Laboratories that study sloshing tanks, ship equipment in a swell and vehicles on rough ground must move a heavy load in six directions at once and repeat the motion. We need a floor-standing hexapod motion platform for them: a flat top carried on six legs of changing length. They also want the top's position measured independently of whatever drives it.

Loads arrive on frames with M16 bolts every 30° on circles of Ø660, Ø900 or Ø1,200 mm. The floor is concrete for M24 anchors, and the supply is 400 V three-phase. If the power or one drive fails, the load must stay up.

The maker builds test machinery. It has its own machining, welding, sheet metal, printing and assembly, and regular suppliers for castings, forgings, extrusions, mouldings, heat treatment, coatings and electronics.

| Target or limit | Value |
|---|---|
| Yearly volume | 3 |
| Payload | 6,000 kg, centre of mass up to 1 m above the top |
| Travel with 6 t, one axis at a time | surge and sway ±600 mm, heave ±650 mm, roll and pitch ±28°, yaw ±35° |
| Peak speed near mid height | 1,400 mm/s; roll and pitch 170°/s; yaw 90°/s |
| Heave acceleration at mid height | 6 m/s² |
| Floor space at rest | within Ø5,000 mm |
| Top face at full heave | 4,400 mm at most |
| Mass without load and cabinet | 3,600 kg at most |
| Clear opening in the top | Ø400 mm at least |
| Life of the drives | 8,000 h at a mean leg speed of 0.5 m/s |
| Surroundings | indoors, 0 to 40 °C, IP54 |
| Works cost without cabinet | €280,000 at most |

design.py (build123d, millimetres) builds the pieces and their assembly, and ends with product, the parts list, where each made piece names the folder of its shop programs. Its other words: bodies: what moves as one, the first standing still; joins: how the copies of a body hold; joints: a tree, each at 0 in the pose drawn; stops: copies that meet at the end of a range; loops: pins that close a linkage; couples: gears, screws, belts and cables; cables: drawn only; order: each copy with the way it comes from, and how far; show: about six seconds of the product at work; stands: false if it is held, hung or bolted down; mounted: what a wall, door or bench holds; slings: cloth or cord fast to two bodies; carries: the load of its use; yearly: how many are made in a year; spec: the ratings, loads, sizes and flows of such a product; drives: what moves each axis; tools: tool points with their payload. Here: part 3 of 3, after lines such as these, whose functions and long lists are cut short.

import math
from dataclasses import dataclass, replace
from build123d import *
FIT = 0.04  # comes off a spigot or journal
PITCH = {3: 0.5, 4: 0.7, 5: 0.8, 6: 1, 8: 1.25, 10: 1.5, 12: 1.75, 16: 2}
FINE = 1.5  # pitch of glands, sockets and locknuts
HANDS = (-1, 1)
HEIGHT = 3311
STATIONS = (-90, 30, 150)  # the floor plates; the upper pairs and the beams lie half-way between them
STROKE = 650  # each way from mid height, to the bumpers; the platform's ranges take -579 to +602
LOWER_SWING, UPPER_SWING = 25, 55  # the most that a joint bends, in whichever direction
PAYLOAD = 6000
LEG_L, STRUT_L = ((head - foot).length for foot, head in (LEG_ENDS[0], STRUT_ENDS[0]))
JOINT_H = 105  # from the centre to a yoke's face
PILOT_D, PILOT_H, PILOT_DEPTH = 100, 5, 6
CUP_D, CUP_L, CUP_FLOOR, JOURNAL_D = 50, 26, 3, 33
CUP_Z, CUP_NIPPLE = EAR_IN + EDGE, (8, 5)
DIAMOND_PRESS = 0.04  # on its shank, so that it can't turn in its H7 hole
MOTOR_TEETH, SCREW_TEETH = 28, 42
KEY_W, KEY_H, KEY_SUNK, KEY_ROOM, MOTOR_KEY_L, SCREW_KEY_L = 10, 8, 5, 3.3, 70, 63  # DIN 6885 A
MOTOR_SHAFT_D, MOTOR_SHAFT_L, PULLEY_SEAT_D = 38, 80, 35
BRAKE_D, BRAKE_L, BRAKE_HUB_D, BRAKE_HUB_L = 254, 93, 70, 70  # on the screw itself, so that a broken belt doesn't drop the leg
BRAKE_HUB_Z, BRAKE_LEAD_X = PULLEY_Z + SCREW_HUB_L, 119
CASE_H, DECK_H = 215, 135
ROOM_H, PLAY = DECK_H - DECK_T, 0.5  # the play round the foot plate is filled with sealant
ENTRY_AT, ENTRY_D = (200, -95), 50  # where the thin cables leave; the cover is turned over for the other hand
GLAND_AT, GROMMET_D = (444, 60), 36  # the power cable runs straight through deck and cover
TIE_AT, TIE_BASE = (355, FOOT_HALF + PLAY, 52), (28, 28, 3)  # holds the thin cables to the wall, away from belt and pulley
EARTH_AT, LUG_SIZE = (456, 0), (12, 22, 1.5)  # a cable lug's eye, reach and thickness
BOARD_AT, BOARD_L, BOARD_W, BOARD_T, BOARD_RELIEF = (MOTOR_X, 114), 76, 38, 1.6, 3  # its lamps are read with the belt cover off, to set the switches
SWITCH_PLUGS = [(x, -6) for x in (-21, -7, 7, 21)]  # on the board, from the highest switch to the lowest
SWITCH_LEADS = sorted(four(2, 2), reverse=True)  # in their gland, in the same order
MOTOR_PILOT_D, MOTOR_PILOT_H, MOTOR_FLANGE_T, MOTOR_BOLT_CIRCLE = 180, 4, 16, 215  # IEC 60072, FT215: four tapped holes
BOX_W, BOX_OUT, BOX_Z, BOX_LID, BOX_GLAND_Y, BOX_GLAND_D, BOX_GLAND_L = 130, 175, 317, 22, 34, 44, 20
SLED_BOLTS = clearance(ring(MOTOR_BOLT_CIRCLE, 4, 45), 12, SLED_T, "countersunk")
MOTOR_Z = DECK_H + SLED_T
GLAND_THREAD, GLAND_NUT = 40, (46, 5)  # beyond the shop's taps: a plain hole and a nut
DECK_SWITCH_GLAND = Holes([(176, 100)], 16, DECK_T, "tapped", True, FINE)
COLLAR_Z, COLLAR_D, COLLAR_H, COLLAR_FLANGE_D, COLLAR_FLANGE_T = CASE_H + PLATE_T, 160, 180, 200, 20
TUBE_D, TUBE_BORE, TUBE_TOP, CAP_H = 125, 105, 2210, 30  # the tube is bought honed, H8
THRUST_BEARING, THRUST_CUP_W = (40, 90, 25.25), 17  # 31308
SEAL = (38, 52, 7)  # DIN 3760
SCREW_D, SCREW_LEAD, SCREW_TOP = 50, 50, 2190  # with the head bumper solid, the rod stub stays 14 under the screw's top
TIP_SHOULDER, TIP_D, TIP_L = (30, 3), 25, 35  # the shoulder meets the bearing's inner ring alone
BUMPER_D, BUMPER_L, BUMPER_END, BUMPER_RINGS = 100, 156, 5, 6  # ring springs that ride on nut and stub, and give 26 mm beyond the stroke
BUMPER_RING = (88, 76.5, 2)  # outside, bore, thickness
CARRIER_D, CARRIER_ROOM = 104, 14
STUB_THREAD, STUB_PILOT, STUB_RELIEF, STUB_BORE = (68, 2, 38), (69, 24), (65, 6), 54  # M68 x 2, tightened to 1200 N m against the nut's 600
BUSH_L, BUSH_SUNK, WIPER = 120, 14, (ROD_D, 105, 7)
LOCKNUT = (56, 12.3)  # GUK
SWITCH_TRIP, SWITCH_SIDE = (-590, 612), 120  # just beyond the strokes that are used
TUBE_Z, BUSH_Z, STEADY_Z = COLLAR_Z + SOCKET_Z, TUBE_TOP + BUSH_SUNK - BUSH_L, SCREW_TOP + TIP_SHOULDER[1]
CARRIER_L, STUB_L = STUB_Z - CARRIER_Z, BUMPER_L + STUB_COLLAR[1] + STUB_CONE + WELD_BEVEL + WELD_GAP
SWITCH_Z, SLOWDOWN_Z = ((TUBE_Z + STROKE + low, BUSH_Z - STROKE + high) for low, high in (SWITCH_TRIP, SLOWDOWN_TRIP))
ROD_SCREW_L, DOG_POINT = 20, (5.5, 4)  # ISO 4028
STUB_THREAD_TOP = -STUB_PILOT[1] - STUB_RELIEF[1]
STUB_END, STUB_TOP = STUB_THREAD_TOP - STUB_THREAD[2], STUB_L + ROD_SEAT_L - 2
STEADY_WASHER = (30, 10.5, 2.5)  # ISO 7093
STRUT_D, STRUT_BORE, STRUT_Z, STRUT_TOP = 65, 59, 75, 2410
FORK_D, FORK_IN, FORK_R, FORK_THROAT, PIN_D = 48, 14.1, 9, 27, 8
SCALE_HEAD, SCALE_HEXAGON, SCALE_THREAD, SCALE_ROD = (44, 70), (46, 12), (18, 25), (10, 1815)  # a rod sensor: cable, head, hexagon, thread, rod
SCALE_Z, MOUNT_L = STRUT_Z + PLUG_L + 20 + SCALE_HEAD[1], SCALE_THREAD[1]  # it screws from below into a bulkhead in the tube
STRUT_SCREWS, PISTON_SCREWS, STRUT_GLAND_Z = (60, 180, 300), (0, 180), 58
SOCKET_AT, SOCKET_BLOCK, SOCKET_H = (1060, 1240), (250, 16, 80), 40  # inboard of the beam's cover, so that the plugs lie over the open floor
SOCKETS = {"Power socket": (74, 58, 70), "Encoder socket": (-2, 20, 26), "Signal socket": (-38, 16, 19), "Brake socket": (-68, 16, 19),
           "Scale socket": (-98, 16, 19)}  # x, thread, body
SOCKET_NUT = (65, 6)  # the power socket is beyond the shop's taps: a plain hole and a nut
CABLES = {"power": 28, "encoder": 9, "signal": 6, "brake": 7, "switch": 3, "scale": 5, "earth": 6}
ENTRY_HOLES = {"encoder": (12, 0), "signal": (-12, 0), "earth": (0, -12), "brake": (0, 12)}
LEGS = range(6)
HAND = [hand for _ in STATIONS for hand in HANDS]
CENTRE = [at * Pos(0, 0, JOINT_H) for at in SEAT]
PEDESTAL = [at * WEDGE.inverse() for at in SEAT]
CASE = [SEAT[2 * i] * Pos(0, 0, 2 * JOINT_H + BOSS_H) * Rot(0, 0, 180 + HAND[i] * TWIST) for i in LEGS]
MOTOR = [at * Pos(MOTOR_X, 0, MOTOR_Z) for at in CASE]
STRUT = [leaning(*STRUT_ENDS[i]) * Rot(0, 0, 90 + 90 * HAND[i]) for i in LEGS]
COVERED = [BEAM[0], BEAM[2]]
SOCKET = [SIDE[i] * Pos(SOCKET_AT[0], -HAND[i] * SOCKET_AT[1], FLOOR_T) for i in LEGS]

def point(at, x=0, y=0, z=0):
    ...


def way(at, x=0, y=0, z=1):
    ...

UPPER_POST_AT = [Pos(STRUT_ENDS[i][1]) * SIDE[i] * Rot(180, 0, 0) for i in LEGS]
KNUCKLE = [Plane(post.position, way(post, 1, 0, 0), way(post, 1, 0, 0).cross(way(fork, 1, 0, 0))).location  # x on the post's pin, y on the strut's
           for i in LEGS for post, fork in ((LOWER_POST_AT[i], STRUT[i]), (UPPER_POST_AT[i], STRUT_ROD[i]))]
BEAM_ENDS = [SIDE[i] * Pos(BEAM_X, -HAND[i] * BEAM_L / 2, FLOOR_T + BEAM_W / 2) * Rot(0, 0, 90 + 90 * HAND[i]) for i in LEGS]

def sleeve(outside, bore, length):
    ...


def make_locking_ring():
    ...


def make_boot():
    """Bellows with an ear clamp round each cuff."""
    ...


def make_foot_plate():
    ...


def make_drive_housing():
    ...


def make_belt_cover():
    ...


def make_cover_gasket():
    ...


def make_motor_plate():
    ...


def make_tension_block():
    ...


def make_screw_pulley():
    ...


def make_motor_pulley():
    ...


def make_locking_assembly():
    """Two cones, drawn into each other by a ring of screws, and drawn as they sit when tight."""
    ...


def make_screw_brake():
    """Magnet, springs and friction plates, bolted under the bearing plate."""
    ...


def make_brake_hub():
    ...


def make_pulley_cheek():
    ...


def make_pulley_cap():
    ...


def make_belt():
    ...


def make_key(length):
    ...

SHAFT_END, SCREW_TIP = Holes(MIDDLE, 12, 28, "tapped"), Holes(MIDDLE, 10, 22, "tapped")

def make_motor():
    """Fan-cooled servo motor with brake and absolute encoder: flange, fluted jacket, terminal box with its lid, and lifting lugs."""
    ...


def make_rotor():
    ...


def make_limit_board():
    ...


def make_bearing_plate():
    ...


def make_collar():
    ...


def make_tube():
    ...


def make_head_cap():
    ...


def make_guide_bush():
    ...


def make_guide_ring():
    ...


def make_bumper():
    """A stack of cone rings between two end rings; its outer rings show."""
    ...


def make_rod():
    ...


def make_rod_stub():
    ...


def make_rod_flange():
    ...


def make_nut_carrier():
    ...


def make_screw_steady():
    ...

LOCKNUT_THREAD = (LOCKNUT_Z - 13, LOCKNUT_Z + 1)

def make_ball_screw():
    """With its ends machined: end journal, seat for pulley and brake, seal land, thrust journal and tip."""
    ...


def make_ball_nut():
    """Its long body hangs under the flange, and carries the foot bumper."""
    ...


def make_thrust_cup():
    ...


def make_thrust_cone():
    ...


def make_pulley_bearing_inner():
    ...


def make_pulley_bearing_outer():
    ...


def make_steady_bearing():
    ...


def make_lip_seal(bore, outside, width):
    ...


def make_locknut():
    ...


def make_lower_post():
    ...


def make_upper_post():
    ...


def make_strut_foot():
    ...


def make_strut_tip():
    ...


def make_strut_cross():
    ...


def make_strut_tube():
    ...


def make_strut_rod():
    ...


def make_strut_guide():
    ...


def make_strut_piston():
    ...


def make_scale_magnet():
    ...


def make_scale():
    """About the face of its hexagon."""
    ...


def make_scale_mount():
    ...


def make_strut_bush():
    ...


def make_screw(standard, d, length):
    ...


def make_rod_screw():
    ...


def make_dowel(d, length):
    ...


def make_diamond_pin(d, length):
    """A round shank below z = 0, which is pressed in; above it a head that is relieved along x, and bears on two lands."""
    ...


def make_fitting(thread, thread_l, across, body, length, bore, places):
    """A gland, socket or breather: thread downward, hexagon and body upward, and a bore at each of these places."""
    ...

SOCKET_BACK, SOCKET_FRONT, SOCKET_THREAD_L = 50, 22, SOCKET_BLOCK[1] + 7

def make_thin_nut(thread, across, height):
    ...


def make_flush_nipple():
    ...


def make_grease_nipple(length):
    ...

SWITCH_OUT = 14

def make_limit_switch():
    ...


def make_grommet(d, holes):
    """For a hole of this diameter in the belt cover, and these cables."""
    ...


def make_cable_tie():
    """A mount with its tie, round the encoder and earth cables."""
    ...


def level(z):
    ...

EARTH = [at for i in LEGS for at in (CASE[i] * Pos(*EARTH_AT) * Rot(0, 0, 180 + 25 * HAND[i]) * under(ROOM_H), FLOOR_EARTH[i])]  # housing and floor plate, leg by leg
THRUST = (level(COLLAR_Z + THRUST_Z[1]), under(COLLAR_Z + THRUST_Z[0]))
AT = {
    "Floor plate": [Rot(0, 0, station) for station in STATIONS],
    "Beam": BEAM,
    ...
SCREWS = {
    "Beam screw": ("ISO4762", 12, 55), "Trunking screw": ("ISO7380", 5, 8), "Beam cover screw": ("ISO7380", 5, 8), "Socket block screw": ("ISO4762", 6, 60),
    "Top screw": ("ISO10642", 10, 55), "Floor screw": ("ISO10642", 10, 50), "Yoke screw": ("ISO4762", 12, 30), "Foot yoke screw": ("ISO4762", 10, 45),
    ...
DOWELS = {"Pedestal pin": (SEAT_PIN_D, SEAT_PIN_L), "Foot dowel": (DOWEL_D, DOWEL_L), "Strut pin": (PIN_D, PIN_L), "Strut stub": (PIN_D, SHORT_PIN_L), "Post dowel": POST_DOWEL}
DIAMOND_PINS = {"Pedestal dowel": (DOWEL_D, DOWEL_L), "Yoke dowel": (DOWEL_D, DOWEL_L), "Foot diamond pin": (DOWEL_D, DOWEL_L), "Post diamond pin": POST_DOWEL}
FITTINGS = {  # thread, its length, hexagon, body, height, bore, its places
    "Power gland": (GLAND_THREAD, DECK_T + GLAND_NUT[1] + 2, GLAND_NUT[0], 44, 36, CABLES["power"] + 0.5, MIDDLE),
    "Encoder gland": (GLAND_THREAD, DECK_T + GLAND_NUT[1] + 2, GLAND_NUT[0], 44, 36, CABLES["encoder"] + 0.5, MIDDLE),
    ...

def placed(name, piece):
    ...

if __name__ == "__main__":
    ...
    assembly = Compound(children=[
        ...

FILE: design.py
        *placed("Locking ring", make_locking_ring()),  # Locking ring
        *placed("Boot", make_boot()),  # Boot
        *placed("Foot plate", make_foot_plate()),  # Foot plate
        *placed("Foot yoke screw", make_screw(*SCREWS["Foot yoke screw"])),  # Foot yoke screw
        *placed("Foot dowel", make_dowel(*DOWELS["Foot dowel"])),  # Foot dowel
        *placed("Foot diamond pin", make_diamond_pin(*DIAMOND_PINS["Foot diamond pin"])),  # Foot diamond pin
        *placed("Foot screw", make_screw(*SCREWS["Foot screw"])),  # Foot screw
        *placed("Drive housing", make_drive_housing()),  # Drive housing
        *placed("Belt cover", make_belt_cover()),  # Belt cover
        *placed("Cover gasket", make_cover_gasket()),  # Cover gasket
        *placed("Cover screw", make_screw(*SCREWS["Cover screw"])),  # Cover screw
        *placed("Cable entry", make_grommet(ENTRY_D, ENTRY_HOLES)),  # Cable entry
        *placed("Power grommet", make_grommet(GROMMET_D, {"power": (0, 0)})),  # Power grommet
        *placed("Cable tie", make_cable_tie()),  # Cable tie
        *placed("Motor", make_motor()),  # Motor
        *placed("Rotor", make_rotor()),  # Rotor
        *placed("Motor plate", make_motor_plate()),  # Motor plate
        *placed("Motor screw", make_screw(*SCREWS["Motor screw"])),  # Motor screw
        *placed("Motor plate screw", make_screw(*SCREWS["Motor plate screw"])),  # Motor plate screw
        *placed("Tension block", make_tension_block()),  # Tension block
        *placed("Tension block screw", make_screw(*SCREWS["Tension block screw"])),  # Tension block screw
        *placed("Jack screw", make_screw(*SCREWS["Jack screw"])),  # Jack screw
        *placed("Motor key", make_key(MOTOR_KEY_L)),  # Motor key
        *placed("Motor pulley", make_motor_pulley()),  # Motor pulley
        *placed("Pulley cheek", make_pulley_cheek()),  # Pulley cheek
        *placed("Pulley cap", make_pulley_cap()),  # Pulley cap
        *placed("Pulley screw", make_screw(*SCREWS["Pulley screw"])),  # Pulley screw
        *placed("Screw key", make_key(SCREW_KEY_L)),  # Screw key
        *placed("Screw pulley", make_screw_pulley()),  # Screw pulley
        *placed("Locking assembly", make_locking_assembly()),  # Locking assembly
        *placed("Screw brake", make_screw_brake()),  # Screw brake
        *placed("Brake hub", make_brake_hub()),  # Brake hub
        *placed("Brake screw", make_screw(*SCREWS["Brake screw"])),  # Brake screw
        *placed("Belt", make_belt()),  # Belt
        *placed("Pulley bearing inner", make_pulley_bearing_inner()),  # Pulley bearing inner
        *placed("Pulley bearing outer", make_pulley_bearing_outer()),  # Pulley bearing outer
        *placed("Limit board", make_limit_board()),  # Limit board
        *placed("Board screw", make_screw(*SCREWS["Board screw"])),  # Board screw
        *placed("Power gland", make_fitting(*FITTINGS["Power gland"])),  # Power gland
        *placed("Encoder gland", make_fitting(*FITTINGS["Encoder gland"])),  # Encoder gland
        *placed("Gland nut", make_thin_nut(GLAND_THREAD, *GLAND_NUT)),  # Gland nut
        *placed("Switch gland", make_fitting(*FITTINGS["Switch gland"])),  # Switch gland
        *placed("Bearing plate", make_bearing_plate()),  # Bearing plate
        *placed("Bearing plate screw", make_screw(*SCREWS["Bearing plate screw"])),  # Bearing plate screw
        *placed("Shaft seal", make_lip_seal(*SEAL)),  # Shaft seal
        *placed("Collar", make_collar()),  # Collar
        *placed("Collar screw", make_screw(*SCREWS["Collar screw"])),  # Collar screw
        *placed("Collar nipple", make_grease_nipple(15)),  # Collar nipple
        *placed("Breather", make_fitting(*FITTINGS["Breather"])),  # Breather
        *placed("Thrust bearing cup", make_thrust_cup()),  # Thrust bearing cup
        *placed("Thrust bearing cone", make_thrust_cone()),  # Thrust bearing cone
        *placed("Thrust locknut", make_locknut()),  # Thrust locknut
        *placed("Tube", make_tube()),  # Tube
        *placed("Tube screw", make_screw(*SCREWS["Tube screw"])),  # Tube screw
        *placed("Tube nipple", make_grease_nipple(40)),  # Tube nipple
        *placed("Head nipple", make_flush_nipple()),  # Head nipple
        *placed("Limit switch", make_limit_switch()),  # Limit switch
        *placed("Slowdown switch", make_limit_switch()),  # Slowdown switch
        *placed("Guide bush", make_guide_bush()),  # Guide bush
        *placed("Head cap", make_head_cap()),  # Head cap
        *placed("Head screw", make_screw(*SCREWS["Head screw"])),  # Head screw
        *placed("Wiper", make_lip_seal(*WIPER)),  # Wiper
        *placed("Ball screw", make_ball_screw()),  # Ball screw
        *placed("Screw steady", make_screw_steady()),  # Screw steady
        *placed("Steady bearing", make_steady_bearing()),  # Steady bearing
        *placed("Steady washer", sleeve(*STEADY_WASHER)),  # Steady washer
        *placed("Steady screw", make_screw(*SCREWS["Steady screw"])),  # Steady screw
        *placed("Ball nut", make_ball_nut()),  # Ball nut
        *placed("Nut screw", make_screw(*SCREWS["Nut screw"])),  # Nut screw
        *placed("Nut carrier", make_nut_carrier()),  # Nut carrier
        *placed("Guide ring", make_guide_ring()),  # Guide ring
        *placed("Foot bumper", make_bumper()),  # Foot bumper
        *placed("Bumper ring", sleeve(*BUMPER_RING)),  # Bumper ring
        *placed("Head bumper", make_bumper()),  # Head bumper
        *placed("Rod stub", make_rod_stub()),  # Rod stub
        *placed("Rod", make_rod()),  # Rod
        *placed("Rod screw", make_rod_screw()),  # Rod screw
        *placed("Rod flange", make_rod_flange()),  # Rod flange
        *placed("Rod flange screw", make_screw(*SCREWS["Rod flange screw"])),  # Rod flange screw
        *placed("Lower post", make_lower_post()),  # Lower post
        *placed("Lower post screw", make_screw(*SCREWS["Lower post screw"])),  # Lower post screw
        *placed("Upper post", make_upper_post()),  # Upper post
        *placed("Upper post screw", make_screw(*SCREWS["Upper post screw"])),  # Upper post screw
        *placed("Post dowel", make_dowel(*DOWELS["Post dowel"])),  # Post dowel
        *placed("Post diamond pin", make_diamond_pin(*DIAMOND_PINS["Post diamond pin"])),  # Post diamond pin
        *placed("Strut cross", make_strut_cross()),  # Strut cross
        *placed("Strut pin", make_dowel(*DOWELS["Strut pin"])),  # Strut pin
        *placed("Strut stub", make_dowel(*DOWELS["Strut stub"])),  # Strut stub
        *placed("Strut foot", make_strut_foot()),  # Strut foot
        *placed("Strut gland", make_fitting(*FITTINGS["Strut gland"])),  # Strut gland
        *placed("Scale", make_scale()),  # Scale
        *placed("Scale mount", make_scale_mount()),  # Scale mount
        *placed("Strut tube", make_strut_tube()),  # Strut tube
        *placed("Strut screw", make_screw(*SCREWS["Strut screw"])),  # Strut screw
        *placed("Strut guide", make_strut_guide()),  # Strut guide
        *placed("Strut bush", make_strut_bush()),  # Strut bush
        *placed("Strut rod", make_strut_rod()),  # Strut rod
        *placed("Strut piston", make_strut_piston()),  # Strut piston
        *placed("Piston screw", make_screw(*SCREWS["Piston screw"])),  # Piston screw
        *placed("Scale magnet", make_scale_magnet()),  # Scale magnet
        *placed("Magnet screw", make_screw(*SCREWS["Magnet screw"])),  # Magnet screw
        *placed("Strut tip", make_strut_tip()),  # Strut tip
    ])


# ================================================================ the product
def of(name, unit, units=6):
    """The copies of a piece in one leg, joint or station."""
    count = len(AT[name]) // units
    return [f"{name}-{unit * count + k + 1}" for k in range(count)]


def all_of(names, unit, units=6):
    return [copy for name in names.split(", ") for copy in of(name, unit, units)]


def one(name, unit):
    return f"{name}-{unit + 1}"


def half_joint(j, side):
    """A yoke with its dowel, cups and rings: 0 on the pedestal, 1 on the leg."""
    return all_of("Yoke, Yoke dowel, Needle cup, Locking ring", 2 * j + side, 24)


def made(name, material, finish, **more):
    return {name: {"folder": name.lower().replace(" ", "_"), "material": material, "finish": finish, **more}}


def bought(name, sold_as, finish="steel", material="steel", **more):
    return {name: {"bought": sold_as, "finish": finish, "material": material, **more}}


def thread(male, d, pitch, start, end, at=(0, 0)):
    return {"male": male, "d": d, "pitch": pitch, "from": [*at, start], "to": [*at, end]}


STEEL, C45, ALLOY, ALUMINIUM, BRONZE, ACETAL = "structural steel S355", "steel C45", "alloy steel 42CrMo4", "aluminium 6061-T6", "phosphor bronze", "acetal (POM)"
CASE_STEEL = "case-hardening steel 16MnCr5"
BLUE, PALE, BLACKENED = "#2b3cc0 paint", "#d4d4d0 paint", "blackened steel"
RATED, PEAK, BRAKE, TOP_RPM = 140, 400, 200, 5300  # the motor, in N m
SCREW_BRAKE = 400
BRAKE_DUTY = "for emergency stops, closing within 40 ms"
SERVO = (f"brushless servo motor 400 V, {RATED} N m, {PEAK} N m peak, 3000 rpm, {TOP_RPM} rpm at most, fan cooled, "
         f"with 24 V brake of {BRAKE} N m {BRAKE_DUTY}, and multi-turn absolute encoder")
BALL_SCREW = "high-speed ball screw 50 x 50 with machined ends and a four-start flanged nut, 120 kN dynamic, 350 kN static, d x n 180000"
HOLDING_BRAKE = f"spring-applied holding brake 24 V 100 W, {SCREW_BRAKE} N m, 3600 rpm, {BRAKE_D} x {BRAKE_L}, with keyed hub, {BRAKE_DUTY}"
RING_SPRING = f"ring spring buffer {BUMPER_D} x 84 x {BUMPER_L}, 12 elements with end rings, 125 kN at 26 mm, 1.6 kJ"
PIECES = {
    **made("Floor plate", STEEL, PALE), **made("Beam", STEEL, "#93949a paint"), **made("Beam end", STEEL, PALE),
    **made("Trunking", "aluminium 6063-T6", "#c4c6d8 paint"), **made("Beam cover", "aluminium 5052-H32", "#e2e2e6 paint"),
    **made("Socket block", ALUMINIUM, "aluminium"), **made("Top plate", ALUMINIUM, "#cfcecb paint"),
    **made("Pedestal", ALUMINIUM, "aluminium"), **made("Yoke", ALLOY, BLACKENED), **made("Cross block", ALLOY, BLACKENED),
    **made("Trunnion", CASE_STEEL, "steel"), **made("Cross pin", CASE_STEEL, "steel"),
    **made("Foot plate", STEEL, BLUE), **made("Drive housing", ALUMINIUM, BLUE), **made("Belt cover", "steel DC01", BLUE), **made("Cover gasket", "rubber NBR", "black rubber"),
    **made("Motor plate", STEEL, BLUE), **made("Tension block", STEEL, BLUE),
    **made("Motor pulley", C45, BLACKENED), **made("Screw pulley", C45, BLACKENED), **made("Pulley cheek", C45, BLACKENED), **made("Pulley cap", C45, BLACKENED),
    **made("Limit board", "FR4", "green"),
    **made("Bearing plate", STEEL, BLUE), **made("Collar", STEEL, BLUE), **made("Tube", STEEL, BLUE), **made("Head cap", STEEL, BLUE), **made("Guide bush", BRONZE, "bronze"),
    **made("Rod", STEEL, "chrome"), **made("Rod flange", STEEL, "chrome"), **made("Screw steady", ACETAL, "white plastic"),
    **made("Rod stub", STEEL, "steel", threads=[thread(True, *STUB_THREAD[:2], STUB_END, STUB_THREAD_TOP)]),
    **made("Nut carrier", C45, BLACKENED, threads=[thread(False, *STUB_THREAD[:2], CARRIER_ROOM, CARRIER_L - STUB_PILOT[1] - 1)]),
    **{name: entry for piece in ("Lower post", "Upper post", "Strut foot", "Strut tip", "Strut tube", "Strut rod", "Strut guide", "Scale mount")
       for name, entry in made(piece, ALUMINIUM, "aluminium").items()},
    **made("Strut cross", BRONZE, "bronze"), **made("Strut piston", ACETAL, "grey plastic"), **made("Strut bush", ACETAL, "grey plastic"),
    **{name: {"bought": f"{standard} M{d}x{length}"} for name, (standard, d, length) in SCREWS.items()},
    **{name: {"bought": "{} M{}x{}".format(*SCREWS[name]), "finish": BLUE} for name in ("Bearing plate screw", "Collar screw", "Head screw")},  # painted with the leg
    **{name: {"bought": f"ISO2338 {d}x{length}"} for name, (d, length) in DOWELS.items()},
    **{name: entry for piece, (d, length) in DIAMOND_PINS.items()
       for name, entry in bought(piece, f"diamond locating pin {d} x {length}, hardened and ground, shank {d + DIAMOND_PRESS:g}, head {d - FIT:g}").items()},
    **bought("Motor", SERVO, "#383838 paint", "aluminium", grams=64000, threads=[thread(False, 12, PITCH[12], 0, MOTOR_FLANGE_T, at) for at in SLED_BOLTS.at]),
    **bought("Rotor", SERVO, grams=21000, threads=[thread(False, 12, PITCH[12], -MOTOR_SHAFT_L, SHAFT_END.depth - MOTOR_SHAFT_L)]),
    **bought("Ball screw", BALL_SCREW, grams=28000, threads=[thread(True, THRUST_BEARING[0], FINE, *LOCKNUT_THREAD),
                                                             thread(False, 10, PITCH[10], STEADY_Z + TIP_L, STEADY_Z + TIP_L - SCREW_TIP.depth)]),
    **bought("Ball nut", BALL_SCREW, grams=4800),
    **bought("Screw brake", HOLDING_BRAKE, BLACKENED, grams=22000), **bought("Brake hub", HOLDING_BRAKE, grams=1560),
    **bought("Locking assembly", "self-centring cone locking assembly 35 x 60, 1000 N m", grams=520),
    **bought("Foot bumper", RING_SPRING, BLACKENED, grams=2700), **bought("Head bumper", RING_SPRING, BLACKENED, grams=2700),

    **bought("Bumper ring", "spiral retaining ring for a shaft of 80, 88 x 2", BLACKENED, "spring steel", grams=23, flexible=True),
    **bought("Rod screw", f"set screw with dog point ISO 4028 M8 x {ROD_SCREW_L}", BLACKENED, grams=6, threads=[thread(True, 8, PITCH[8], 0, DOG_POINT[1] - ROD_SCREW_L)]),
    **bought("Belt", "toothed belt HTD 1092-14M-40, carbon cord", "black rubber", "rubber", grams=440),
    **bought("Thrust bearing cup", "taper roller bearing 31308", grams=250), **bought("Thrust bearing cone", "taper roller bearing 31308", grams=480),
    **bought("Pulley bearing outer", "ball bearing 6306-2RS", grams=240), **bought("Pulley bearing inner", "ball bearing 6306-2RS", grams=110),
    **bought("Steady bearing", "ball bearing 6005-2RS", grams=80),
    **bought("Needle cup", "universal joint roller bearing cup 33 x 50 x 26, sealed, with grease nipple, 85 kN static", grams=220),
    **bought("Thrust washer", "steel-backed PTFE thrust washer ISO 6525 48 x 74 x 2", "bronze", grams=37),
    **bought("Cross shim", "steel shim ring 48 x 74 x 0.5, from a set of 0.2 to 0.8 in steps of 0.05", grams=10),
    **bought("Locking ring", "circlip DIN 472 50 x 2", BLACKENED, "spring steel", grams=8, flexible=True),
    **bought("Thrust locknut", "self-locking bearing nut GUK M40 x 1.5", grams=110, threads=[thread(False, 40, FINE, 0, LOCKNUT[1])]),
    **bought("Motor key", f"parallel key DIN 6885 A 10 x 8 x {MOTOR_KEY_L}", grams=43), **bought("Screw key", f"parallel key DIN 6885 A 10 x 8 x {SCREW_KEY_L}", grams=39),
    **bought("Steady washer", "washer ISO 7093 M10", grams=12),
    **bought("Shaft seal", "shaft seal DIN 3760 38 x 52 x 7 NBR", "black rubber", "rubber NBR", grams=14),
    **bought("Wiper", "rod wiper seal 95 x 105 x 7 NBR", "black rubber", "rubber NBR", grams=30),
    **bought("Guide ring", "piston guide band 15 x 1.5, bronze-filled PTFE", "brown plastic", "PTFE", grams=22, flexible=True),
    **bought("Boot", "round bellows 200 / 260 x 208, CR-coated fabric, with two ear clamps", "#262626 rubber", "rubber CR", grams=990),
    **bought("Cable tie", "cable tie 4.8 on a bonded mount 28 x 28", "black plastic", "PA6", grams=4),
    **bought("Earth lug", "tubular cable lug 10 mm2, M6", "tin", "copper", grams=5),
    **bought("Head nipple", "flush grease nipple DIN 3405 A, M8 x 1", "steel", grams=4, threads=[thread(True, 8, 1, 0, -7)]),
    **bought("Cable entry", "membrane cable entry grommet 50", "black rubber", "rubber EPDM", grams=20),
    **bought("Power grommet", "cable grommet 36, bore 28", "black rubber", "rubber EPDM", grams=8),
    **{name: entry for piece, length in (("Collar nipple", "short"), ("Tube nipple", "long"))
       for name, entry in bought(piece, f"grease nipple DIN 71412 M8 x 1, {length}", "brass", "brass", grams=12, threads=[thread(True, 8, 1, 0, -7)]).items()},
    **{name: entry for piece in ("Limit switch", "Slowdown switch")
       for name, entry in bought(piece, "inductive proximity switch M12 x 1, 4 mm, 24 V PNP, normally closed", BLUE, "brass", grams=20, threads=[thread(True, 12, 1, 0, -9)]).items()},
    **{name: {"bought": f"{'sintered breather' if name == 'Breather' else 'cable gland'} M{d} x 1.5, bore {bore:g}", "finish": "black plastic", "material": "PA6",
              "threads": [thread(True, d, FINE, 0, -length)]} for name, (d, length, _, _, _, bore, _) in FITTINGS.items()},
    **{name: {"bought": f"keyed panel socket {rating}", "finish": "nickel", "material": "brass", "grams": grams, "threads": [thread(True, SOCKETS[name][1], FINE, 0, -SOCKET_THREAD_L)]}
       for name, rating, grams in (("Power socket", "M58, 630 V 150 A, 3 + PE + 4", 780), ("Encoder socket", "M23, 17 pins", 90),
                                   ("Signal socket", "M12, 12 pins, 24 V 1.5 A", 30), ("Brake socket", "M12 T-coded, 4 pins, 24 V 12 A", 30), ("Scale socket", "M12, 8 pins, 24 V 2 A", 30))},
    **{name: entry for piece, d, (across, high), grams in (("Socket nut", SOCKETS["Power socket"][1], SOCKET_NUT, 50), ("Gland nut", GLAND_THREAD, GLAND_NUT, 25))
       for name, entry in bought(piece, f"locknut M{d} x 1.5, {across} across flats", "nickel", "brass", grams=grams, threads=[thread(False, d, FINE, 0, high)]).items()},
    **bought("Scale", "magnetostrictive rod position sensor M18 x 1.5, 1700 mm, 24 V, SSI", "stainless steel", "stainless steel 304", grams=950,
             threads=[thread(True, SCALE_THREAD[0], FINE, 0, SCALE_THREAD[1])]),
    **bought("Scale magnet", "ring magnet 32.8 x 13.5 x 7.9, four holes on 23.8", "black plastic", "ferrite", grams=14),
}

BODIES = {"base": [], "platform": ["Top plate-1", *all_of("Top screw, Upper post, Upper post screw", 0, 1)]}
JOINS, JOINTS, LOOPS, COUPLES, STOPS, DRIVES, SLINGS = [], [], [], [], [], [], []
RATIO = SCREW_TEETH / MOTOR_TEETH
THRUST_PER_TORQUE = math.tau * RATIO / SCREW_LEAD * 1000 * 0.88  # N for each N m of the motor, after belt and screw


def hinge(name, on, moves, at, axis, swing=None):
    return {"name": name, "type": "hinge", "on": on, "moves": moves, "at": list(at.position), "axis": list(way(at, *axis)), **({"range": [-swing, swing]} if swing else {})}


def telescope(name, on, moves, at, stroke):
    return {"name": name, "type": "turn-slide", "on": on, "moves": moves, "at": list(at.position), "axis": list(way(at)), "range": {"slide": stroke, "turn": [-45, 45]}}


def in_both_ears(cross, at, axis, half):
    """The two bearings of a cross in its fork under the platform."""
    return [{"between": [cross, "platform"], "at": list(at.position + way(at, *axis) * side * half), "axis": list(way(at, *axis))} for side in HANDS]


X, Y, Z = (1, 0, 0), (0, 1, 0), (0, 0, 1)
for i in LEGS:
    n, lower, upper = i + 1, 2 * i, 2 * i + 1
    for j, holder in ((lower, "base"), (upper, "platform")):
        BODIES[holder] += all_of("Pedestal, Pedestal pin, Pedestal dowel, Yoke screw, Post dowel, Post diamond pin", j, 12) + half_joint(j, 0)
        plate, post = (one("Floor plate", i // 2), one("Lower post", i)) if j == lower else ("Top plate-1", one("Upper post", i))
        JOINS += [[one(pin, j), host, "press"] for pin, on in (("Pedestal pin", one("Pedestal", j)), ("Post dowel", post)) for host in (on, plate)]
        # A diamond pin's shank is pressed into one piece, and its head slides into the other.
        JOINS += [[one("Pedestal dowel", j), one("Pedestal", j), "press"], [one("Post diamond pin", j), plate if j == lower else post, "press"]]
        JOINS += [[copy, one("Cross block", j), how] for names, how in (("Trunnion, Cross pin", "press"), ("Cross shim", "glue")) for copy in all_of(names, j, 12)]
        JOINS += [[washer, shim, "glue"] for washer, shim in zip(of("Thrust washer", j, 12), of("Cross shim", j, 12))]  # a film of retaining compound, once the play is set
        for k in (2 * j, 2 * j + 1):
            JOINS += [[copy, one("Yoke", k), "press"] for copy in all_of("Yoke dowel, Needle cup", k, 24)]
            JOINS += [[copy, one("Yoke", k), "snap"] for copy in of("Locking ring", k, 24)]
        JOINS.append([one("Boot", j), one("Yoke", 2 * j + 1), "crimp"])
    SLINGS += [[one("Boot", lower), "base", f"cylinder {n}"], [one("Boot", upper), "platform", f"rod {n}"]]
    BODIES |= {
        f"lower cross {n}": all_of("Cross block, Cross shim, Thrust washer, Trunnion, Cross pin", lower, 12),
        f"cylinder {n}": half_joint(lower, 1) + [one("Boot", lower)] + all_of(
            "Foot plate, Foot yoke screw, Foot dowel, Foot diamond pin, Foot screw, Drive housing, Belt cover, Cover gasket, Cover screw, Cable entry, Cable tie, Motor, Motor plate, "
            "Motor screw, Motor plate screw, Tension block, Tension block screw, Jack screw, Belt, Pulley bearing outer, Limit board, Board screw, Power gland, Encoder gland, "
            "Switch gland, Bearing plate, Bearing plate screw, Shaft seal, Collar, Collar screw, Collar nipple, Breather, Thrust bearing cup, Tube, Tube nipple, "
            "Head nipple, Limit switch, Slowdown switch, Guide bush, Head cap, Head screw, Wiper, Tube screw, Screw brake, Brake screw, Gland nut, Power grommet", i) + all_of("Earth lug, Earth screw", lower, 12),
        f"rotor {n}": all_of("Rotor, Motor key, Motor pulley, Pulley cheek, Pulley cap, Pulley screw", i),
        f"screw {n}": all_of("Ball screw, Screw key, Screw pulley, Locking assembly, Brake hub, Pulley bearing inner, Thrust bearing cone, Thrust locknut, Screw steady, "
                             "Steady bearing, Steady washer, Steady screw", i),
        f"rod {n}": all_of("Rod, Rod stub, Ball nut, Nut screw, Nut carrier, Guide ring, Rod screw, Foot bumper, Bumper ring, Head bumper, Rod flange, Rod flange screw", i)
        + half_joint(upper, 1) + [one("Boot", upper)],
        f"upper cross {n}": all_of("Cross block, Cross shim, Thrust washer, Trunnion, Cross pin", upper, 12),
        f"strut lower cross {n}": [one("Strut cross", lower)],
        f"strut tube {n}": all_of("Strut tube, Strut foot, Strut gland, Scale, Scale mount, Strut screw, Strut guide, Strut bush", i) + of("Strut stub", lower, 12),
        f"strut rod {n}": all_of("Strut rod, Strut piston, Piston screw, Scale magnet, Magnet screw, Strut tip", i) + of("Strut stub", upper, 12),
        f"strut upper cross {n}": [one("Strut cross", upper)],
    }
    BODIES["platform"].append(one("Strut pin", upper))
    # The thrust and steady bearings have transition fits, and shoulders with a locknut or screw hold them
    JOINS += [[copy, one(host, i), how] for names, host, how in (
        ("Foot dowel, Foot diamond pin", "Foot plate", "press"), ("Foot dowel", "Drive housing", "press"), ("Shaft seal", "Bearing plate", "press"),
        ("Cable entry, Power grommet", "Belt cover", "snap"), ("Cover gasket, Cable tie", "Drive housing", "glue"),
        ("Thrust bearing cup", "Collar", "press"), ("Bumper ring", "Ball nut", "snap"), ("Guide bush, Wiper", "Head cap", "press"),
        ("Motor key", "Rotor", "press"), ("Pulley cheek", "Motor pulley", "press"),
        ("Screw key, Thrust bearing cone, Steady bearing, Pulley bearing inner", "Ball screw", "press"),
        ("Locking assembly", "Ball screw", "press"), ("Locking assembly", "Screw pulley", "press"),  # it slides in, and its cones then make a press fit all round
        ("Rod flange, Rod stub", "Rod", "weld"),  # MAG: at the flange a fillet with legs of 10; at the stub a full-penetration butt weld, ground flush and crack tested
        ("Steady bearing", "Screw steady", "press"), ("Strut tip", "Strut rod", "glue"),
        ("Strut bush", "Strut guide", "press"), ("Strut bush", "Strut guide", "snap")) for copy in all_of(names, i)]
    JOINS += [[one("Strut pin", lower), one("Lower post", i), "press"], [one("Strut pin", upper), one("Upper post", i), "press"],
              *([stub, one(fork, i), "press"] for j, fork in ((lower, "Strut foot"), (upper, "Strut tip")) for stub in of("Strut stub", j, 12)),
              [one("Beam end", i), one("Beam", (i - 1) // 2 % 3), "weld"]]
    # Only the legs' slides have stops. The crosses' swings, the rods' twist and the struts' strokes are limited by the controller alone
    JOINTS += [
        hinge(f"lower pitch {n}", "base", f"lower cross {n}", CENTRE[lower], Y, LOWER_SWING),
        hinge(f"lower roll {n}", f"lower cross {n}", f"cylinder {n}", CENTRE[lower], X, LOWER_SWING),
        telescope(f"leg {n}", f"cylinder {n}", f"rod {n}", CASE[i] * level(TUBE_TOP), [-STROKE, STROKE]),
        hinge(f"screw {n}", f"cylinder {n}", f"screw {n}", CASE[i] * THRUST[0], Z),
        hinge(f"rotor {n}", f"cylinder {n}", f"rotor {n}", MOTOR[i], Z),
        hinge(f"upper roll {n}", f"rod {n}", f"upper cross {n}", CENTRE[upper], X, UPPER_SWING),
        hinge(f"strut lower pitch {n}", "base", f"strut lower cross {n}", KNUCKLE[lower], X, LOWER_SWING),
        hinge(f"strut lower roll {n}", f"strut lower cross {n}", f"strut tube {n}", KNUCKLE[lower], Y, LOWER_SWING),
        telescope(f"strut {n}", f"strut tube {n}", f"strut rod {n}", STRUT[i] * level(STRUT_TOP), [-STROKE, STROKE]),
        hinge(f"strut upper roll {n}", f"strut rod {n}", f"strut upper cross {n}", KNUCKLE[upper], Y, UPPER_SWING),
    ]
    LOOPS += in_both_ears(f"strut upper cross {n}", KNUCKLE[upper], X, FORK_IN)
    if i == 0:
        JOINTS.append(hinge("upper pitch 1", "upper cross 1", "platform", CENTRE[upper], Y, UPPER_SWING))
    else:
        LOOPS += in_both_ears(f"upper cross {n}", CENTRE[upper], Y, CUP_Z + CUP_L / 2)
    COUPLES += [
        # The rod isn't keyed: the two universal joints take the nut's torque. Its twist adds up to 5 mm of stroke, which the controller takes off
        {"follows": f"screw {n}", "drive": f"leg {n}.slide", "ratio": -360 / SCREW_LEAD, "between": all_of("Ball screw, Ball nut", i), "unit": True},
        {"follows": f"rotor {n}", "drive": f"screw {n}", "between": all_of("Motor pulley, Screw pulley", i), "belt": one("Belt", i)},
    ]
    STOPS += [{"joint": f"leg {n}.slide", "at": -STROKE, "between": all_of("Foot bumper, Collar", i)},
              {"joint": f"leg {n}.slide", "at": STROKE, "between": all_of("Head bumper, Guide bush", i)}]
    DRIVES.append({"joint": f"leg {n}.slide", "by": all_of("Motor, Rotor", i), "rated": round(RATED * THRUST_PER_TORQUE, -2), "peak": round(PEAK * THRUST_PER_TORQUE, -2),
                   "speed": round(TOP_RPM / 60 / RATIO * SCREW_LEAD, -2), "brake": True})


def put(copies, at, axis, travel):
    """From along an axis of a frame; with a negative travel, from the other end."""
    return {"put": copies if isinstance(copies, list) else [copies], "from": list(way(at, *axis) * math.copysign(1, travel)), "travel": abs(travel)}


def along(names, unit, at, travel, units=6):
    """Piece after piece along a frame's z: from above, or with a negative travel from below."""
    return [put([name] if name[0] == "@" else all_of(name.replace(" + ", ", "), unit, units), at, Z, travel) for name in names.split(", ")]


def inward(copies, travel, sense=1):
    """Each copy along its own z."""
    return [put(copy, AT[name][int(number) - 1], (0, 0, sense), travel) for copy in copies for name, _, number in [copy.rpartition("-")]]


def first(*copies):
    return [{"put": list(copies)}]


def group(name, steps):
    return [{"group": name, "steps": steps}]


def sideways(name, unit, at, rise, *moves):
    """Screws under an overhang: along their axis, and before that from the side on which each stands, toward the frame's y."""
    steps = []
    for side in HANDS:
        copies = [copy for copy in of(name, unit) if side * (at.inverse() * AT[name][int(copy.split("-")[1]) - 1]).position.Y + side * 1e-3 > 0]
        steps.append({"put": copies, "path": [list(point(at, x, side * y, z) - at.position) for x, y, z in ((0, 0, rise), *moves)]})
    return steps


def joint_steps(j):
    at, steps = CENTRE[j], group(f"cross {j + 1}", first(one("Cross block", j)) + inward(all_of("Cross shim, Thrust washer", j, 12), 10))
    steps += first(one("Pedestal", j)) + along("Pedestal pin + Pedestal dowel", j, PEDESTAL[j], -40, 12)
    for k, sense, pin in ((2 * j, -1, "Trunnion"), (2 * j + 1, 1, "Cross pin")):
        steps += group(f"yoke {k + 1}", first(one("Yoke", k)) + along("Yoke dowel", k, at, 40 * sense, 24)) + along(f"@yoke {k + 1}", k, at, 200)
        steps += along(f"Yoke screw, @cross {j + 1}", j, at, 160, 12) if sense < 0 else []
        steps += inward(of(pin, j, 12), 180) + inward(of("Needle cup", k, 24), 70, -1) + inward(of("Locking ring", k, 24), 40)
    steps += along("Boot", j, at, 250, 12)
    if j % 2 == 0:
        steps += along("Foot plate, Foot yoke screw, Foot dowel + Foot diamond pin", j // 2, at, 100)
    return group(f"joint {j + 1}", steps)


def leg_steps(i):
    n, at = i + 1, CASE[i]
    steps = group(f"head {n}", first(one("Head cap", i)) + along("Guide bush", i, at, -40) + along("Wiper", i, at, 20))
    steps += group(f"rod {n}", first(one("Rod", i)) + along("Rod flange", i, at, 60) + along("Rod stub", i, at, -60) + along(f"@head {n}, Head bumper", i, at, -1100)
                   + along("Nut carrier", i, at, -100) + inward(of("Rod screw", i), 40))
    steps += group(f"steady {n}", first(one("Screw steady", i)) + [put(copy, at, Z, 20 * side) for copy, side in zip(of("Steady bearing", i), HANDS)])
    # The carrier's thread stops at any angle, so the nut is bolted on after it, in the one of its twelve positions that turns its grease groove to the tube's nipple
    steps += group(f"screw {n}", first(*all_of("Ball screw, Ball nut", i)) + along(f"@rod {n}", i, at, 1100) + along("Nut screw", i, at, -200)
                   + along("Foot bumper, Bumper ring", i, at, -1250)
                   + [{"put": [copy], "in_place": "wound"} for copy in of("Guide ring", i)] + along(f"@steady {n}, Steady washer, Steady screw", i, at, 850))
    steps += group(f"bearing plate {n}", first(one("Bearing plate", i)) + along("Shaft seal", i, at, 30))
    steps += group(f"pulley {n}", first(one("Motor pulley", i)) + along("Pulley cheek", i, at, 60))
    steps += group(f"motor {n}", first(*all_of("Motor, Rotor", i)) + inward(of("Motor key", i), 130) + along(f"Motor plate, Motor screw, @pulley {n}", i, at, -120))
    steps += group(f"cover {n}", first(one("Belt cover", i)) + along("Cable entry + Power grommet", i, at, -20))
    upper, lower = (put(all_of("Thrust bearing cup, Thrust bearing cone", 2 * i + k, 12), at, Z, -360) for k in (0, 1))
    return steps + group(f"leg {n}", [
        *first(f"@screw {n}"), *along("Tube", i, at, -2250), *sideways("Head screw", i, at, 60, (0, 200, 0)),
        upper, *along("Collar, Tube screw", i, at, -440), lower, *along(f"Thrust locknut, @bearing plate {n}", i, at, -300), *sideways("Collar screw", i, at, 60, (0, 200, 0)),
        *inward(of("Screw key", i), 160), *along("Screw brake + Brake hub, Brake screw, Drive housing", i, at, -250), *along("Bearing plate screw", i, at, 60),
        *along("Screw pulley, Locking assembly, Pulley bearing inner + Pulley bearing outer, Limit board, Board screw", i, at, -200),
        *along("Earth lug, Earth screw", 2 * i, at, -150, 12), *inward(of("Cable tie", i), 30),
        *along("Power gland + Encoder gland + Switch gland, Tension block, Tension block screw", i, at, 60), *along("Gland nut", i, at, -150),
        *inward(all_of("Collar nipple, Breather, Tube nipple, Head nipple, Limit switch, Slowdown switch", i), 40),
        # The belt goes on from below with the motor slid inward; the jack screw then tensions it, and the motor plate's screws hold that
        *along(f"@motor {n}", i, at, 200), *along("Belt, Pulley cap, Pulley screw", i, at, -130), *inward(of("Jack screw", i), 60),
        *sideways("Motor plate screw", i, at, 40, (0, 200, 0))])


def strut_steps(i):
    n, at = i + 1, STRUT[i]
    steps = group(f"strut foot {n}", first(one("Strut foot", i)) + inward(of("Strut gland", i), 30))
    steps += group(f"scale {n}", first(one("Scale", i)) + along("Scale mount", i, at, 1850))
    steps += group(f"strut guide {n}", first(one("Strut guide", i)) + along("Strut bush", i, at, 40))
    steps += group(f"strut rod {n}", first(one("Strut piston", i)) + along("Scale magnet, Magnet screw", i, at, -20) + along("Strut rod", i, at, 60) + inward(of("Piston screw", i), 25)
                   + along(f"@strut guide {n}, Strut tip", i, at, 1000))
    steps += group(f"strut {n}", first(one("Strut tube", i)) + along(f"@scale {n}, @strut foot {n}", i, at, -2000) + along(f"@strut rod {n}", i, at, 1450) + inward(of("Strut screw", i), 20))
    return steps + group(f"upper post {n}", first(one("Upper post", i)) + along("Post dowel + Post diamond pin", 2 * i + 1, WORLD, 20, 12)
                         + along("Strut cross", 2 * i + 1, UPPER_POST_AT[i], 40, 12) + inward(of("Strut pin", 2 * i + 1, 12), 55))


WORLD = Location()
ORDER = [step for j in range(12) for step in joint_steps(j)] + [step for i in LEGS for step in leg_steps(i) + strut_steps(i)]
for i in LEGS:
    ORDER += group(f"sockets {i + 1}", first(one("Socket block", i)) + inward(all_of(", ".join([*SOCKETS, "Socket nut"]), i), 60))
for k in range(3):
    earthing = [step for j in (4 * k + 1, 4 * k + 3) for step in along("Earth lug, Earth screw", j, WORLD, 40, 12)]
    ORDER += group(f"station {k + 1}", first(one("Floor plate", k)) + earthing + [put(f"@joint {j + 1}", WORLD, Z, 60) for j in (4 * k, 4 * k + 2)] + along("Floor screw", k, WORLD, -80, 3))
    ends_of_beam = (2 * k + 1, (2 * k + 2) % 6)
    ORDER += group(f"beam {k + 1}", first(one("Beam", k)) + [put(one("Beam end", i), BEAM_ENDS[i], Y, 80) for i in ends_of_beam])
ORDER += first("@station 1")  # from here on, legs and struts are propped until the top plate is on
ORDER += [put(f"@station {k}", WORLD, Z, 600) for k in (2, 3)] + [put(f"@beam {k}", WORLD, Z, 600) for k in (1, 2, 3)] + along("Beam screw", 0, WORLD, 80, 1)
for k, at in enumerate(COVERED):
    ORDER += [put(copies, at, X, 80) for copies in (of("Trunking", k, 2), of("Trunking screw", k, 2))]
for i in LEGS:
    ORDER += along("Post dowel + Post diamond pin", 2 * i, WORLD, 20, 12) + along(f"@sockets {i + 1}, Socket block screw, Lower post, Lower post screw", i, WORLD, 100)
    ORDER += along("Strut cross", 2 * i, WORLD, 40, 12) + inward(of("Strut pin", 2 * i, 12), 55)
for i in LEGS:
    ORDER += along(f"@leg {i + 1}", i, CASE[i], 100) + sideways("Foot screw", i, CASE[i], -60, (0, 35, 0), (700, 0, 0))
    ORDER += along(f"Cover gasket, @cover {i + 1}, Cover screw", i, CASE[i], -45)
    ORDER += along(f"@joint {2 * i + 2}", i, CASE[i], 30) + sideways("Rod flange screw", i, CASE[i], -50, (0, 60, 0), (400, 0, 0))
for i in LEGS:
    ORDER += along(f"@strut {i + 1}", i, STRUT[i], 40) + inward(of("Strut stub", 2 * i, 12), 25) + along(f"@upper post {i + 1}", i, STRUT[i], 40) + inward(of("Strut stub", 2 * i + 1, 12), 25)
ORDER += along("Top plate, Top screw + Upper post screw, Beam cover, Beam cover screw", 0, WORLD, 80, 1)


def through(body, at, *stations):
    """Points on a cable's way, as (x, y, z, direction) in a frame."""
    return [[body, list(point(at, x, y, z)), list(way(at, *heading))] for x, y, z, heading in stations]


def leg_cables(i):
    hand, at, body, down = HAND[i], CASE[i], f"cylinder {i + 1}", (0, 0, -1)
    (gland_x, gland_y), plug_z, cables = GLAND_AT, ROOM_H - BOARD_T - 10, []

    def handed(holder, frame, sense, *stations):
        """Points that are mirrored from one leg of a pair to the other."""
        return through(holder, frame, *((x, sense * y, z, (a, sense * b, c)) for x, y, z, (a, b, c) in stations))

    def in_case(*stations):
        return handed(body, at, hand, *stations)

    def on_plate(*stations):
        return handed("base", Rot(0, 0, STATIONS[i // 2]), hand, *stations)

    def by_block(*stations):
        return handed("base", SOCKET[i], -hand, *stations)

    def into(socket):
        return by_block(*((SOCKETS[socket][0], y, SOCKET_H, (0, -1, 0)) for y in (SOCKET_BACK + 10, 25)))

    def along_wall(z, cable):
        """Through the tie."""
        return in_case((TIE_AT[0], TIE_BASE[2] + 1.5 + CABLES[cable] / 2 - TIE_AT[1], TIE_AT[2] + z, (-1, 0, 0)))

    def to_floor(cable, lane):
        """Out through the belt cover, round a slack loop, and inward between the two pedestals."""
        x, y = ENTRY_AT[0] + ENTRY_HOLES[cable][0], hand * ENTRY_AT[1] + ENTRY_HOLES[cable][1]
        return through(body, at, (x, y, 8, down), (x, y, -40, down)) + on_plate((2075, lane + 20, 150, (0, -0.2, -1)), (1960, lane, 44, (-1, 0, 0)), (1770, lane, 44, (-1, 0, 0)))

    for cable, side in (("power", 1), ("encoder", -1)):
        cables.append((cable, "black rubber", in_case((gland_x, side * BOX_GLAND_Y, MOTOR_Z + BOX_Z + BOX_GLAND_L, down), (gland_x, side * BOX_GLAND_Y, MOTOR_Z + BOX_Z - 30, down),
                                                      (gland_x, side * gland_y, DECK_H + 50, down), (gland_x, side * gland_y, DECK_H + 15, down))))
    cables.append(("power", "orange rubber", in_case((gland_x, gland_y, DECK_H + 15, down), (gland_x, gland_y, -10, down))
                   + on_plate((2215, 295, 240, (-0.1, 0, -1)), (2080, 315, 105, (-1, 0.15, 0)), (1925, 330, 100, (-1, 0.05, -0.2)), (1825, 324, 70, (-1, -0.15, -0.15))) + into("Power socket")))
    cables.append(("encoder", "green rubber", in_case((gland_x, -gland_y, DECK_H + 15, down), (gland_x, -gland_y, ROOM_H - 10, down), (414, -100, 60, (-1, -0.8, -0.3)))
                   + along_wall(4.5, "encoder") + in_case((255, -112, 52, (-1, 0.3, -0.15))) + to_floor("encoder", 74)
                   + by_block((-75, 128, 14, (0.8, -1, 0.1))) + into("Encoder socket")))
    cables.append(("earth", "#9ab82c rubber", through(body, EARTH[2 * i], (LUG_SIZE[1] - 6, 0, 4, X), (LUG_SIZE[1] + 2, 0, 4, X))
                   + in_case((404, -32, 75, (-0.1, -0.4, -1)), (398, -85, 44, (-0.2, -1, 0))) + along_wall(-5, "earth") + in_case((240, -122, 40, (-1, 0.15, -0.2))) + to_floor("earth", 34)
                   + through("base", EARTH[2 * i + 1], (LUG_SIZE[1] + 10, 0, 4, (-1, 0, 0)), (LUG_SIZE[1] - 6, 0, 4, (-1, 0, 0)))))
    cables.append(("signal", "grey rubber", through(body, at, (BOARD_AT[0] + 14, BOARD_AT[1] + 6, plug_z, down), (282, 122, 74, (-1, 0, -0.15)))
                   + through(body, at, *([(205, 70, 44, (-0.3, -1, 0)), (188, -60, 44, (0, -1, 0))] if hand > 0 else [(215, 105, 55, (-1, -0.3, -0.6))]))
                   + to_floor("signal", 60) + by_block((-82, 118, 14, (0.55, -1, 0.15))) + into("Signal socket")))
    cables.append(("brake", "grey rubber", in_case((BRAKE_LEAD_X, 0, CASE_H - PILOT_H - BRAKE_L + 6, down), (BRAKE_LEAD_X, 0, 95, down), (150, -22, 60, (1, -0.8, -0.15)))
                   + to_floor("brake", 47) + by_block((-94, 118, 14, (0.3, -1, 0.15))) + into("Brake socket")))
    x, y = DECK_SWITCH_GLAND.at[0]
    for k, (z, (a, b), (plug_x, plug_y)) in enumerate(zip(sorted(SWITCH_Z + SLOWDOWN_Z, reverse=True), SWITCH_LEADS, SWITCH_PLUGS)):
        lane = 4 * k - 20
        taped = [(TUBE_D / 2 + 1.5, lane, height, down) for height in (z - 70, z - 120, 600, 510)]  # the upper switches' leads, side by side down the tube
        run = [*taped, (COLLAR_D / 2 + 4, lane - 4, COLLAR_Z + COLLAR_H, down)] if z > SWITCH_Z[0] else []
        cables.append(("switch", "blue rubber", through(
            body, at * Rot(0, 0, SWITCH_SIDE), (TUBE_D / 2 + SWITCH_OUT - 3, 0, z, X), (TUBE_D / 2 + SWITCH_OUT + 12, -2, z - 15, down), *run,
            (COLLAR_D / 2 + 4, lane - 6, 330, down)) + through(
            body, at, (45, 98 + b, 278 + a, X), (x - 22 + a, y + b, 258 + a, (1, 0, -0.6)), (x + a, y + b, 205, down), (x + a, y + b, ROOM_H - 5, down), (x + 25, y + b, 88 + a, X))
            + through(body, at * Pos(*BOARD_AT), (plug_x - 20, plug_y - 2 + b, 84 + a, X), (plug_x, plug_y, plug_z, Z))))
    cables.append(("scale", "grey rubber", through(f"strut tube {i + 1}", STRUT[i], (0, 0, SCALE_Z - SCALE_HEAD[1], down), (0, -6, STRUT_GLAND_Z + 24, down), (0, 18, STRUT_GLAND_Z, Y),
                                                   (0, STRUT_D / 2 + 25, STRUT_GLAND_Z, Y))
                   + by_block((-165, 72, 60, (0.5, 1, -0.3)), (-125, 100, SOCKET_H + 4, X)) + into("Scale socket")))
    return [{"d": CABLES[cable], "finish": finish, "through": points} for cable, finish, points in cables]


def pose(seconds, shift=(0, 0, 0), turn=(0, 0, 0)):
    """The six strokes that put the top face there."""
    moved = Pos(Vector(shift) + Vector(0, 0, HEIGHT)) * Rot(*turn) * level(-HEIGHT)
    strokes = [((moved * CENTRE[2 * i + 1]).position - CENTRE[2 * i].position).length - (LEG_L - 2 * JOINT_H) for i in LEGS]
    return {"move": {f"leg {i + 1}.slide": round(stroke, 1) for i, stroke in enumerate(strokes)}, "seconds": seconds}


product = {
    "name": "Six-axis motion hexapod, 6 t",
    "yearly": 3,
    "pieces": PIECES,
    "bodies": BODIES,
    "joins": JOINS,
    "joints": JOINTS,
    "loops": LOOPS,
    "couples": COUPLES,
    "stops": STOPS,
    # With 6 t at the top face a leg holds 12 kN at mid height and 22 kN at the end of one axis (25 and 32 kN with the load's centre 0.5 and 1 m up),
    # and needs 54 kN at the rated accelerations. The motor gives 23 kN rated and 66 kN at peak; a rest above 23 kN is taken on the brakes.
    # The screw brake alone holds 50 kN, with or without the belt, and 88 kN with the motor's brake: more than the drive can push a leg into.
    # The ranges hold for one axis at a time: 600 mm in surge and sway, 650 mm in heave, 28 deg in roll and pitch and 35 deg in yaw (800 mm and 40 deg under 3.5 t).
    # For combined moves the controller works each path through beforehand, with the load's mass and centre. It refuses one on which a leg bears over 45 kN
    # standing, 60 kN moving or 23 kN rms, a joint bends past its swing, or a leg whose drive fails couldn't stop short of its bumper. In the worst pose that the joints' swings allow, a leg holds 53 kN.
    # Six separate ranges also take in nearly singular poses, in which the upper yokes would pass through each other and no drive holds
    # Each end of a leg has a slowdown switch, then a limit switch, then a bumper. The switches are wired to the safety monitor, apart from the motion controller.
    # When a slowdown switch opens, or its lead breaks, the monitor latches a speed limit toward that end, until the leg has come back past the switch.
    # The lower one closes again below -469, where the head bumper has gone by, so the latch ends only when the encoder too shows the leg above -50.
    # At switching on, the encoder sets the latch.
    # Counted from the switch, the limit falls at a steady deceleration from full speed to 0.5 m/s, which it reaches 70 mm before the limit switch.
    # Over that limit, at a limit switch, or if switch and encoder disagree (below -469 the lower slowdown switch is rightly closed), all six drives brake until both brakes of each leg have closed, and then lose their torque.
    # At a mean 16 kN the ball nut lasts 21000 km.
    "drives": DRIVES,
    "slings": SLINGS,
    "tools": [{"on": "Top plate-1", "at": [0, 0, HEIGHT], "payload_kg": PAYLOAD}],
    "carries": [{"on": ["Top plate-1"], "newtons": round(PAYLOAD * 9.81)}],
    "stands": False,
    "mounted": of("Floor plate", 0, 1),  # on seven M24 anchors each, inside a fence whose gate is in the stop circuit
    # Supply, all from the separate cabinet (400 V three-phase, fused at 250 A), whose stop circuit closes the brakes and removes torque. For each leg:
    #   servo drive, 400 V, 74 A rms at most, 210 A for under a second -> Power socket (150 A; 300 A for 5 s) -> orange cable, 4 x 25 mm2 (88 A by IEC 60204-1)
    #     and two screened pairs of 1.5 mm2 -> motor windings and earth
    #   safe brake output 1, 24 V 2 A, and fan, 24 V 1 A -> the two pairs of the same cable -> brake and fan in the motor
    #   safe brake output 2, 24 V 4.2 A -> Brake socket -> grey cable, 2 x 1.5 mm2 -> Screw brake; it also closes when motor encoder and scale disagree
    #   drive's feedback input, 5 V 0.3 A -> Encoder socket -> green cable -> absolute encoder and winding sensor
    #   control rail, 24 V 0.1 A, and the safety monitor's four inputs -> Signal socket -> grey cable, 6 cores -> Limit board -> blue cables -> both slowdown and both limit switches
    #   controller's SSI input, 24 V 0.1 A -> Scale socket -> thin grey cable -> the strut's scale
    #   earth bar -> Earth screw on the floor plate -> green and yellow lead, 10 mm2 -> Earth screw in the drive housing, both on bare metal
    "cables": [cable for i in LEGS for cable in leg_cables(i)],
    "order": ORDER,
    "show": [pose(0.7, (0, 0, STROKE)), pose(1.1, (0, 0, -STROKE)), pose(0.8, (450, 0, 0), (0, 22, 0)), pose(0.7, (0, 450, 100), (-22, 0, 0)), pose(0.7, (-450, 0, 0), (0, -22, 0)),
             pose(0.7, (0, -450, -100), (22, 0, 0)), pose(0.6, turn=(0, 0, 35)), pose(0.9, turn=(0, 0, -35)), pose(0.6)],
    "spec": {"grams": 3000000, "volts": 400, "ip": 54},
}
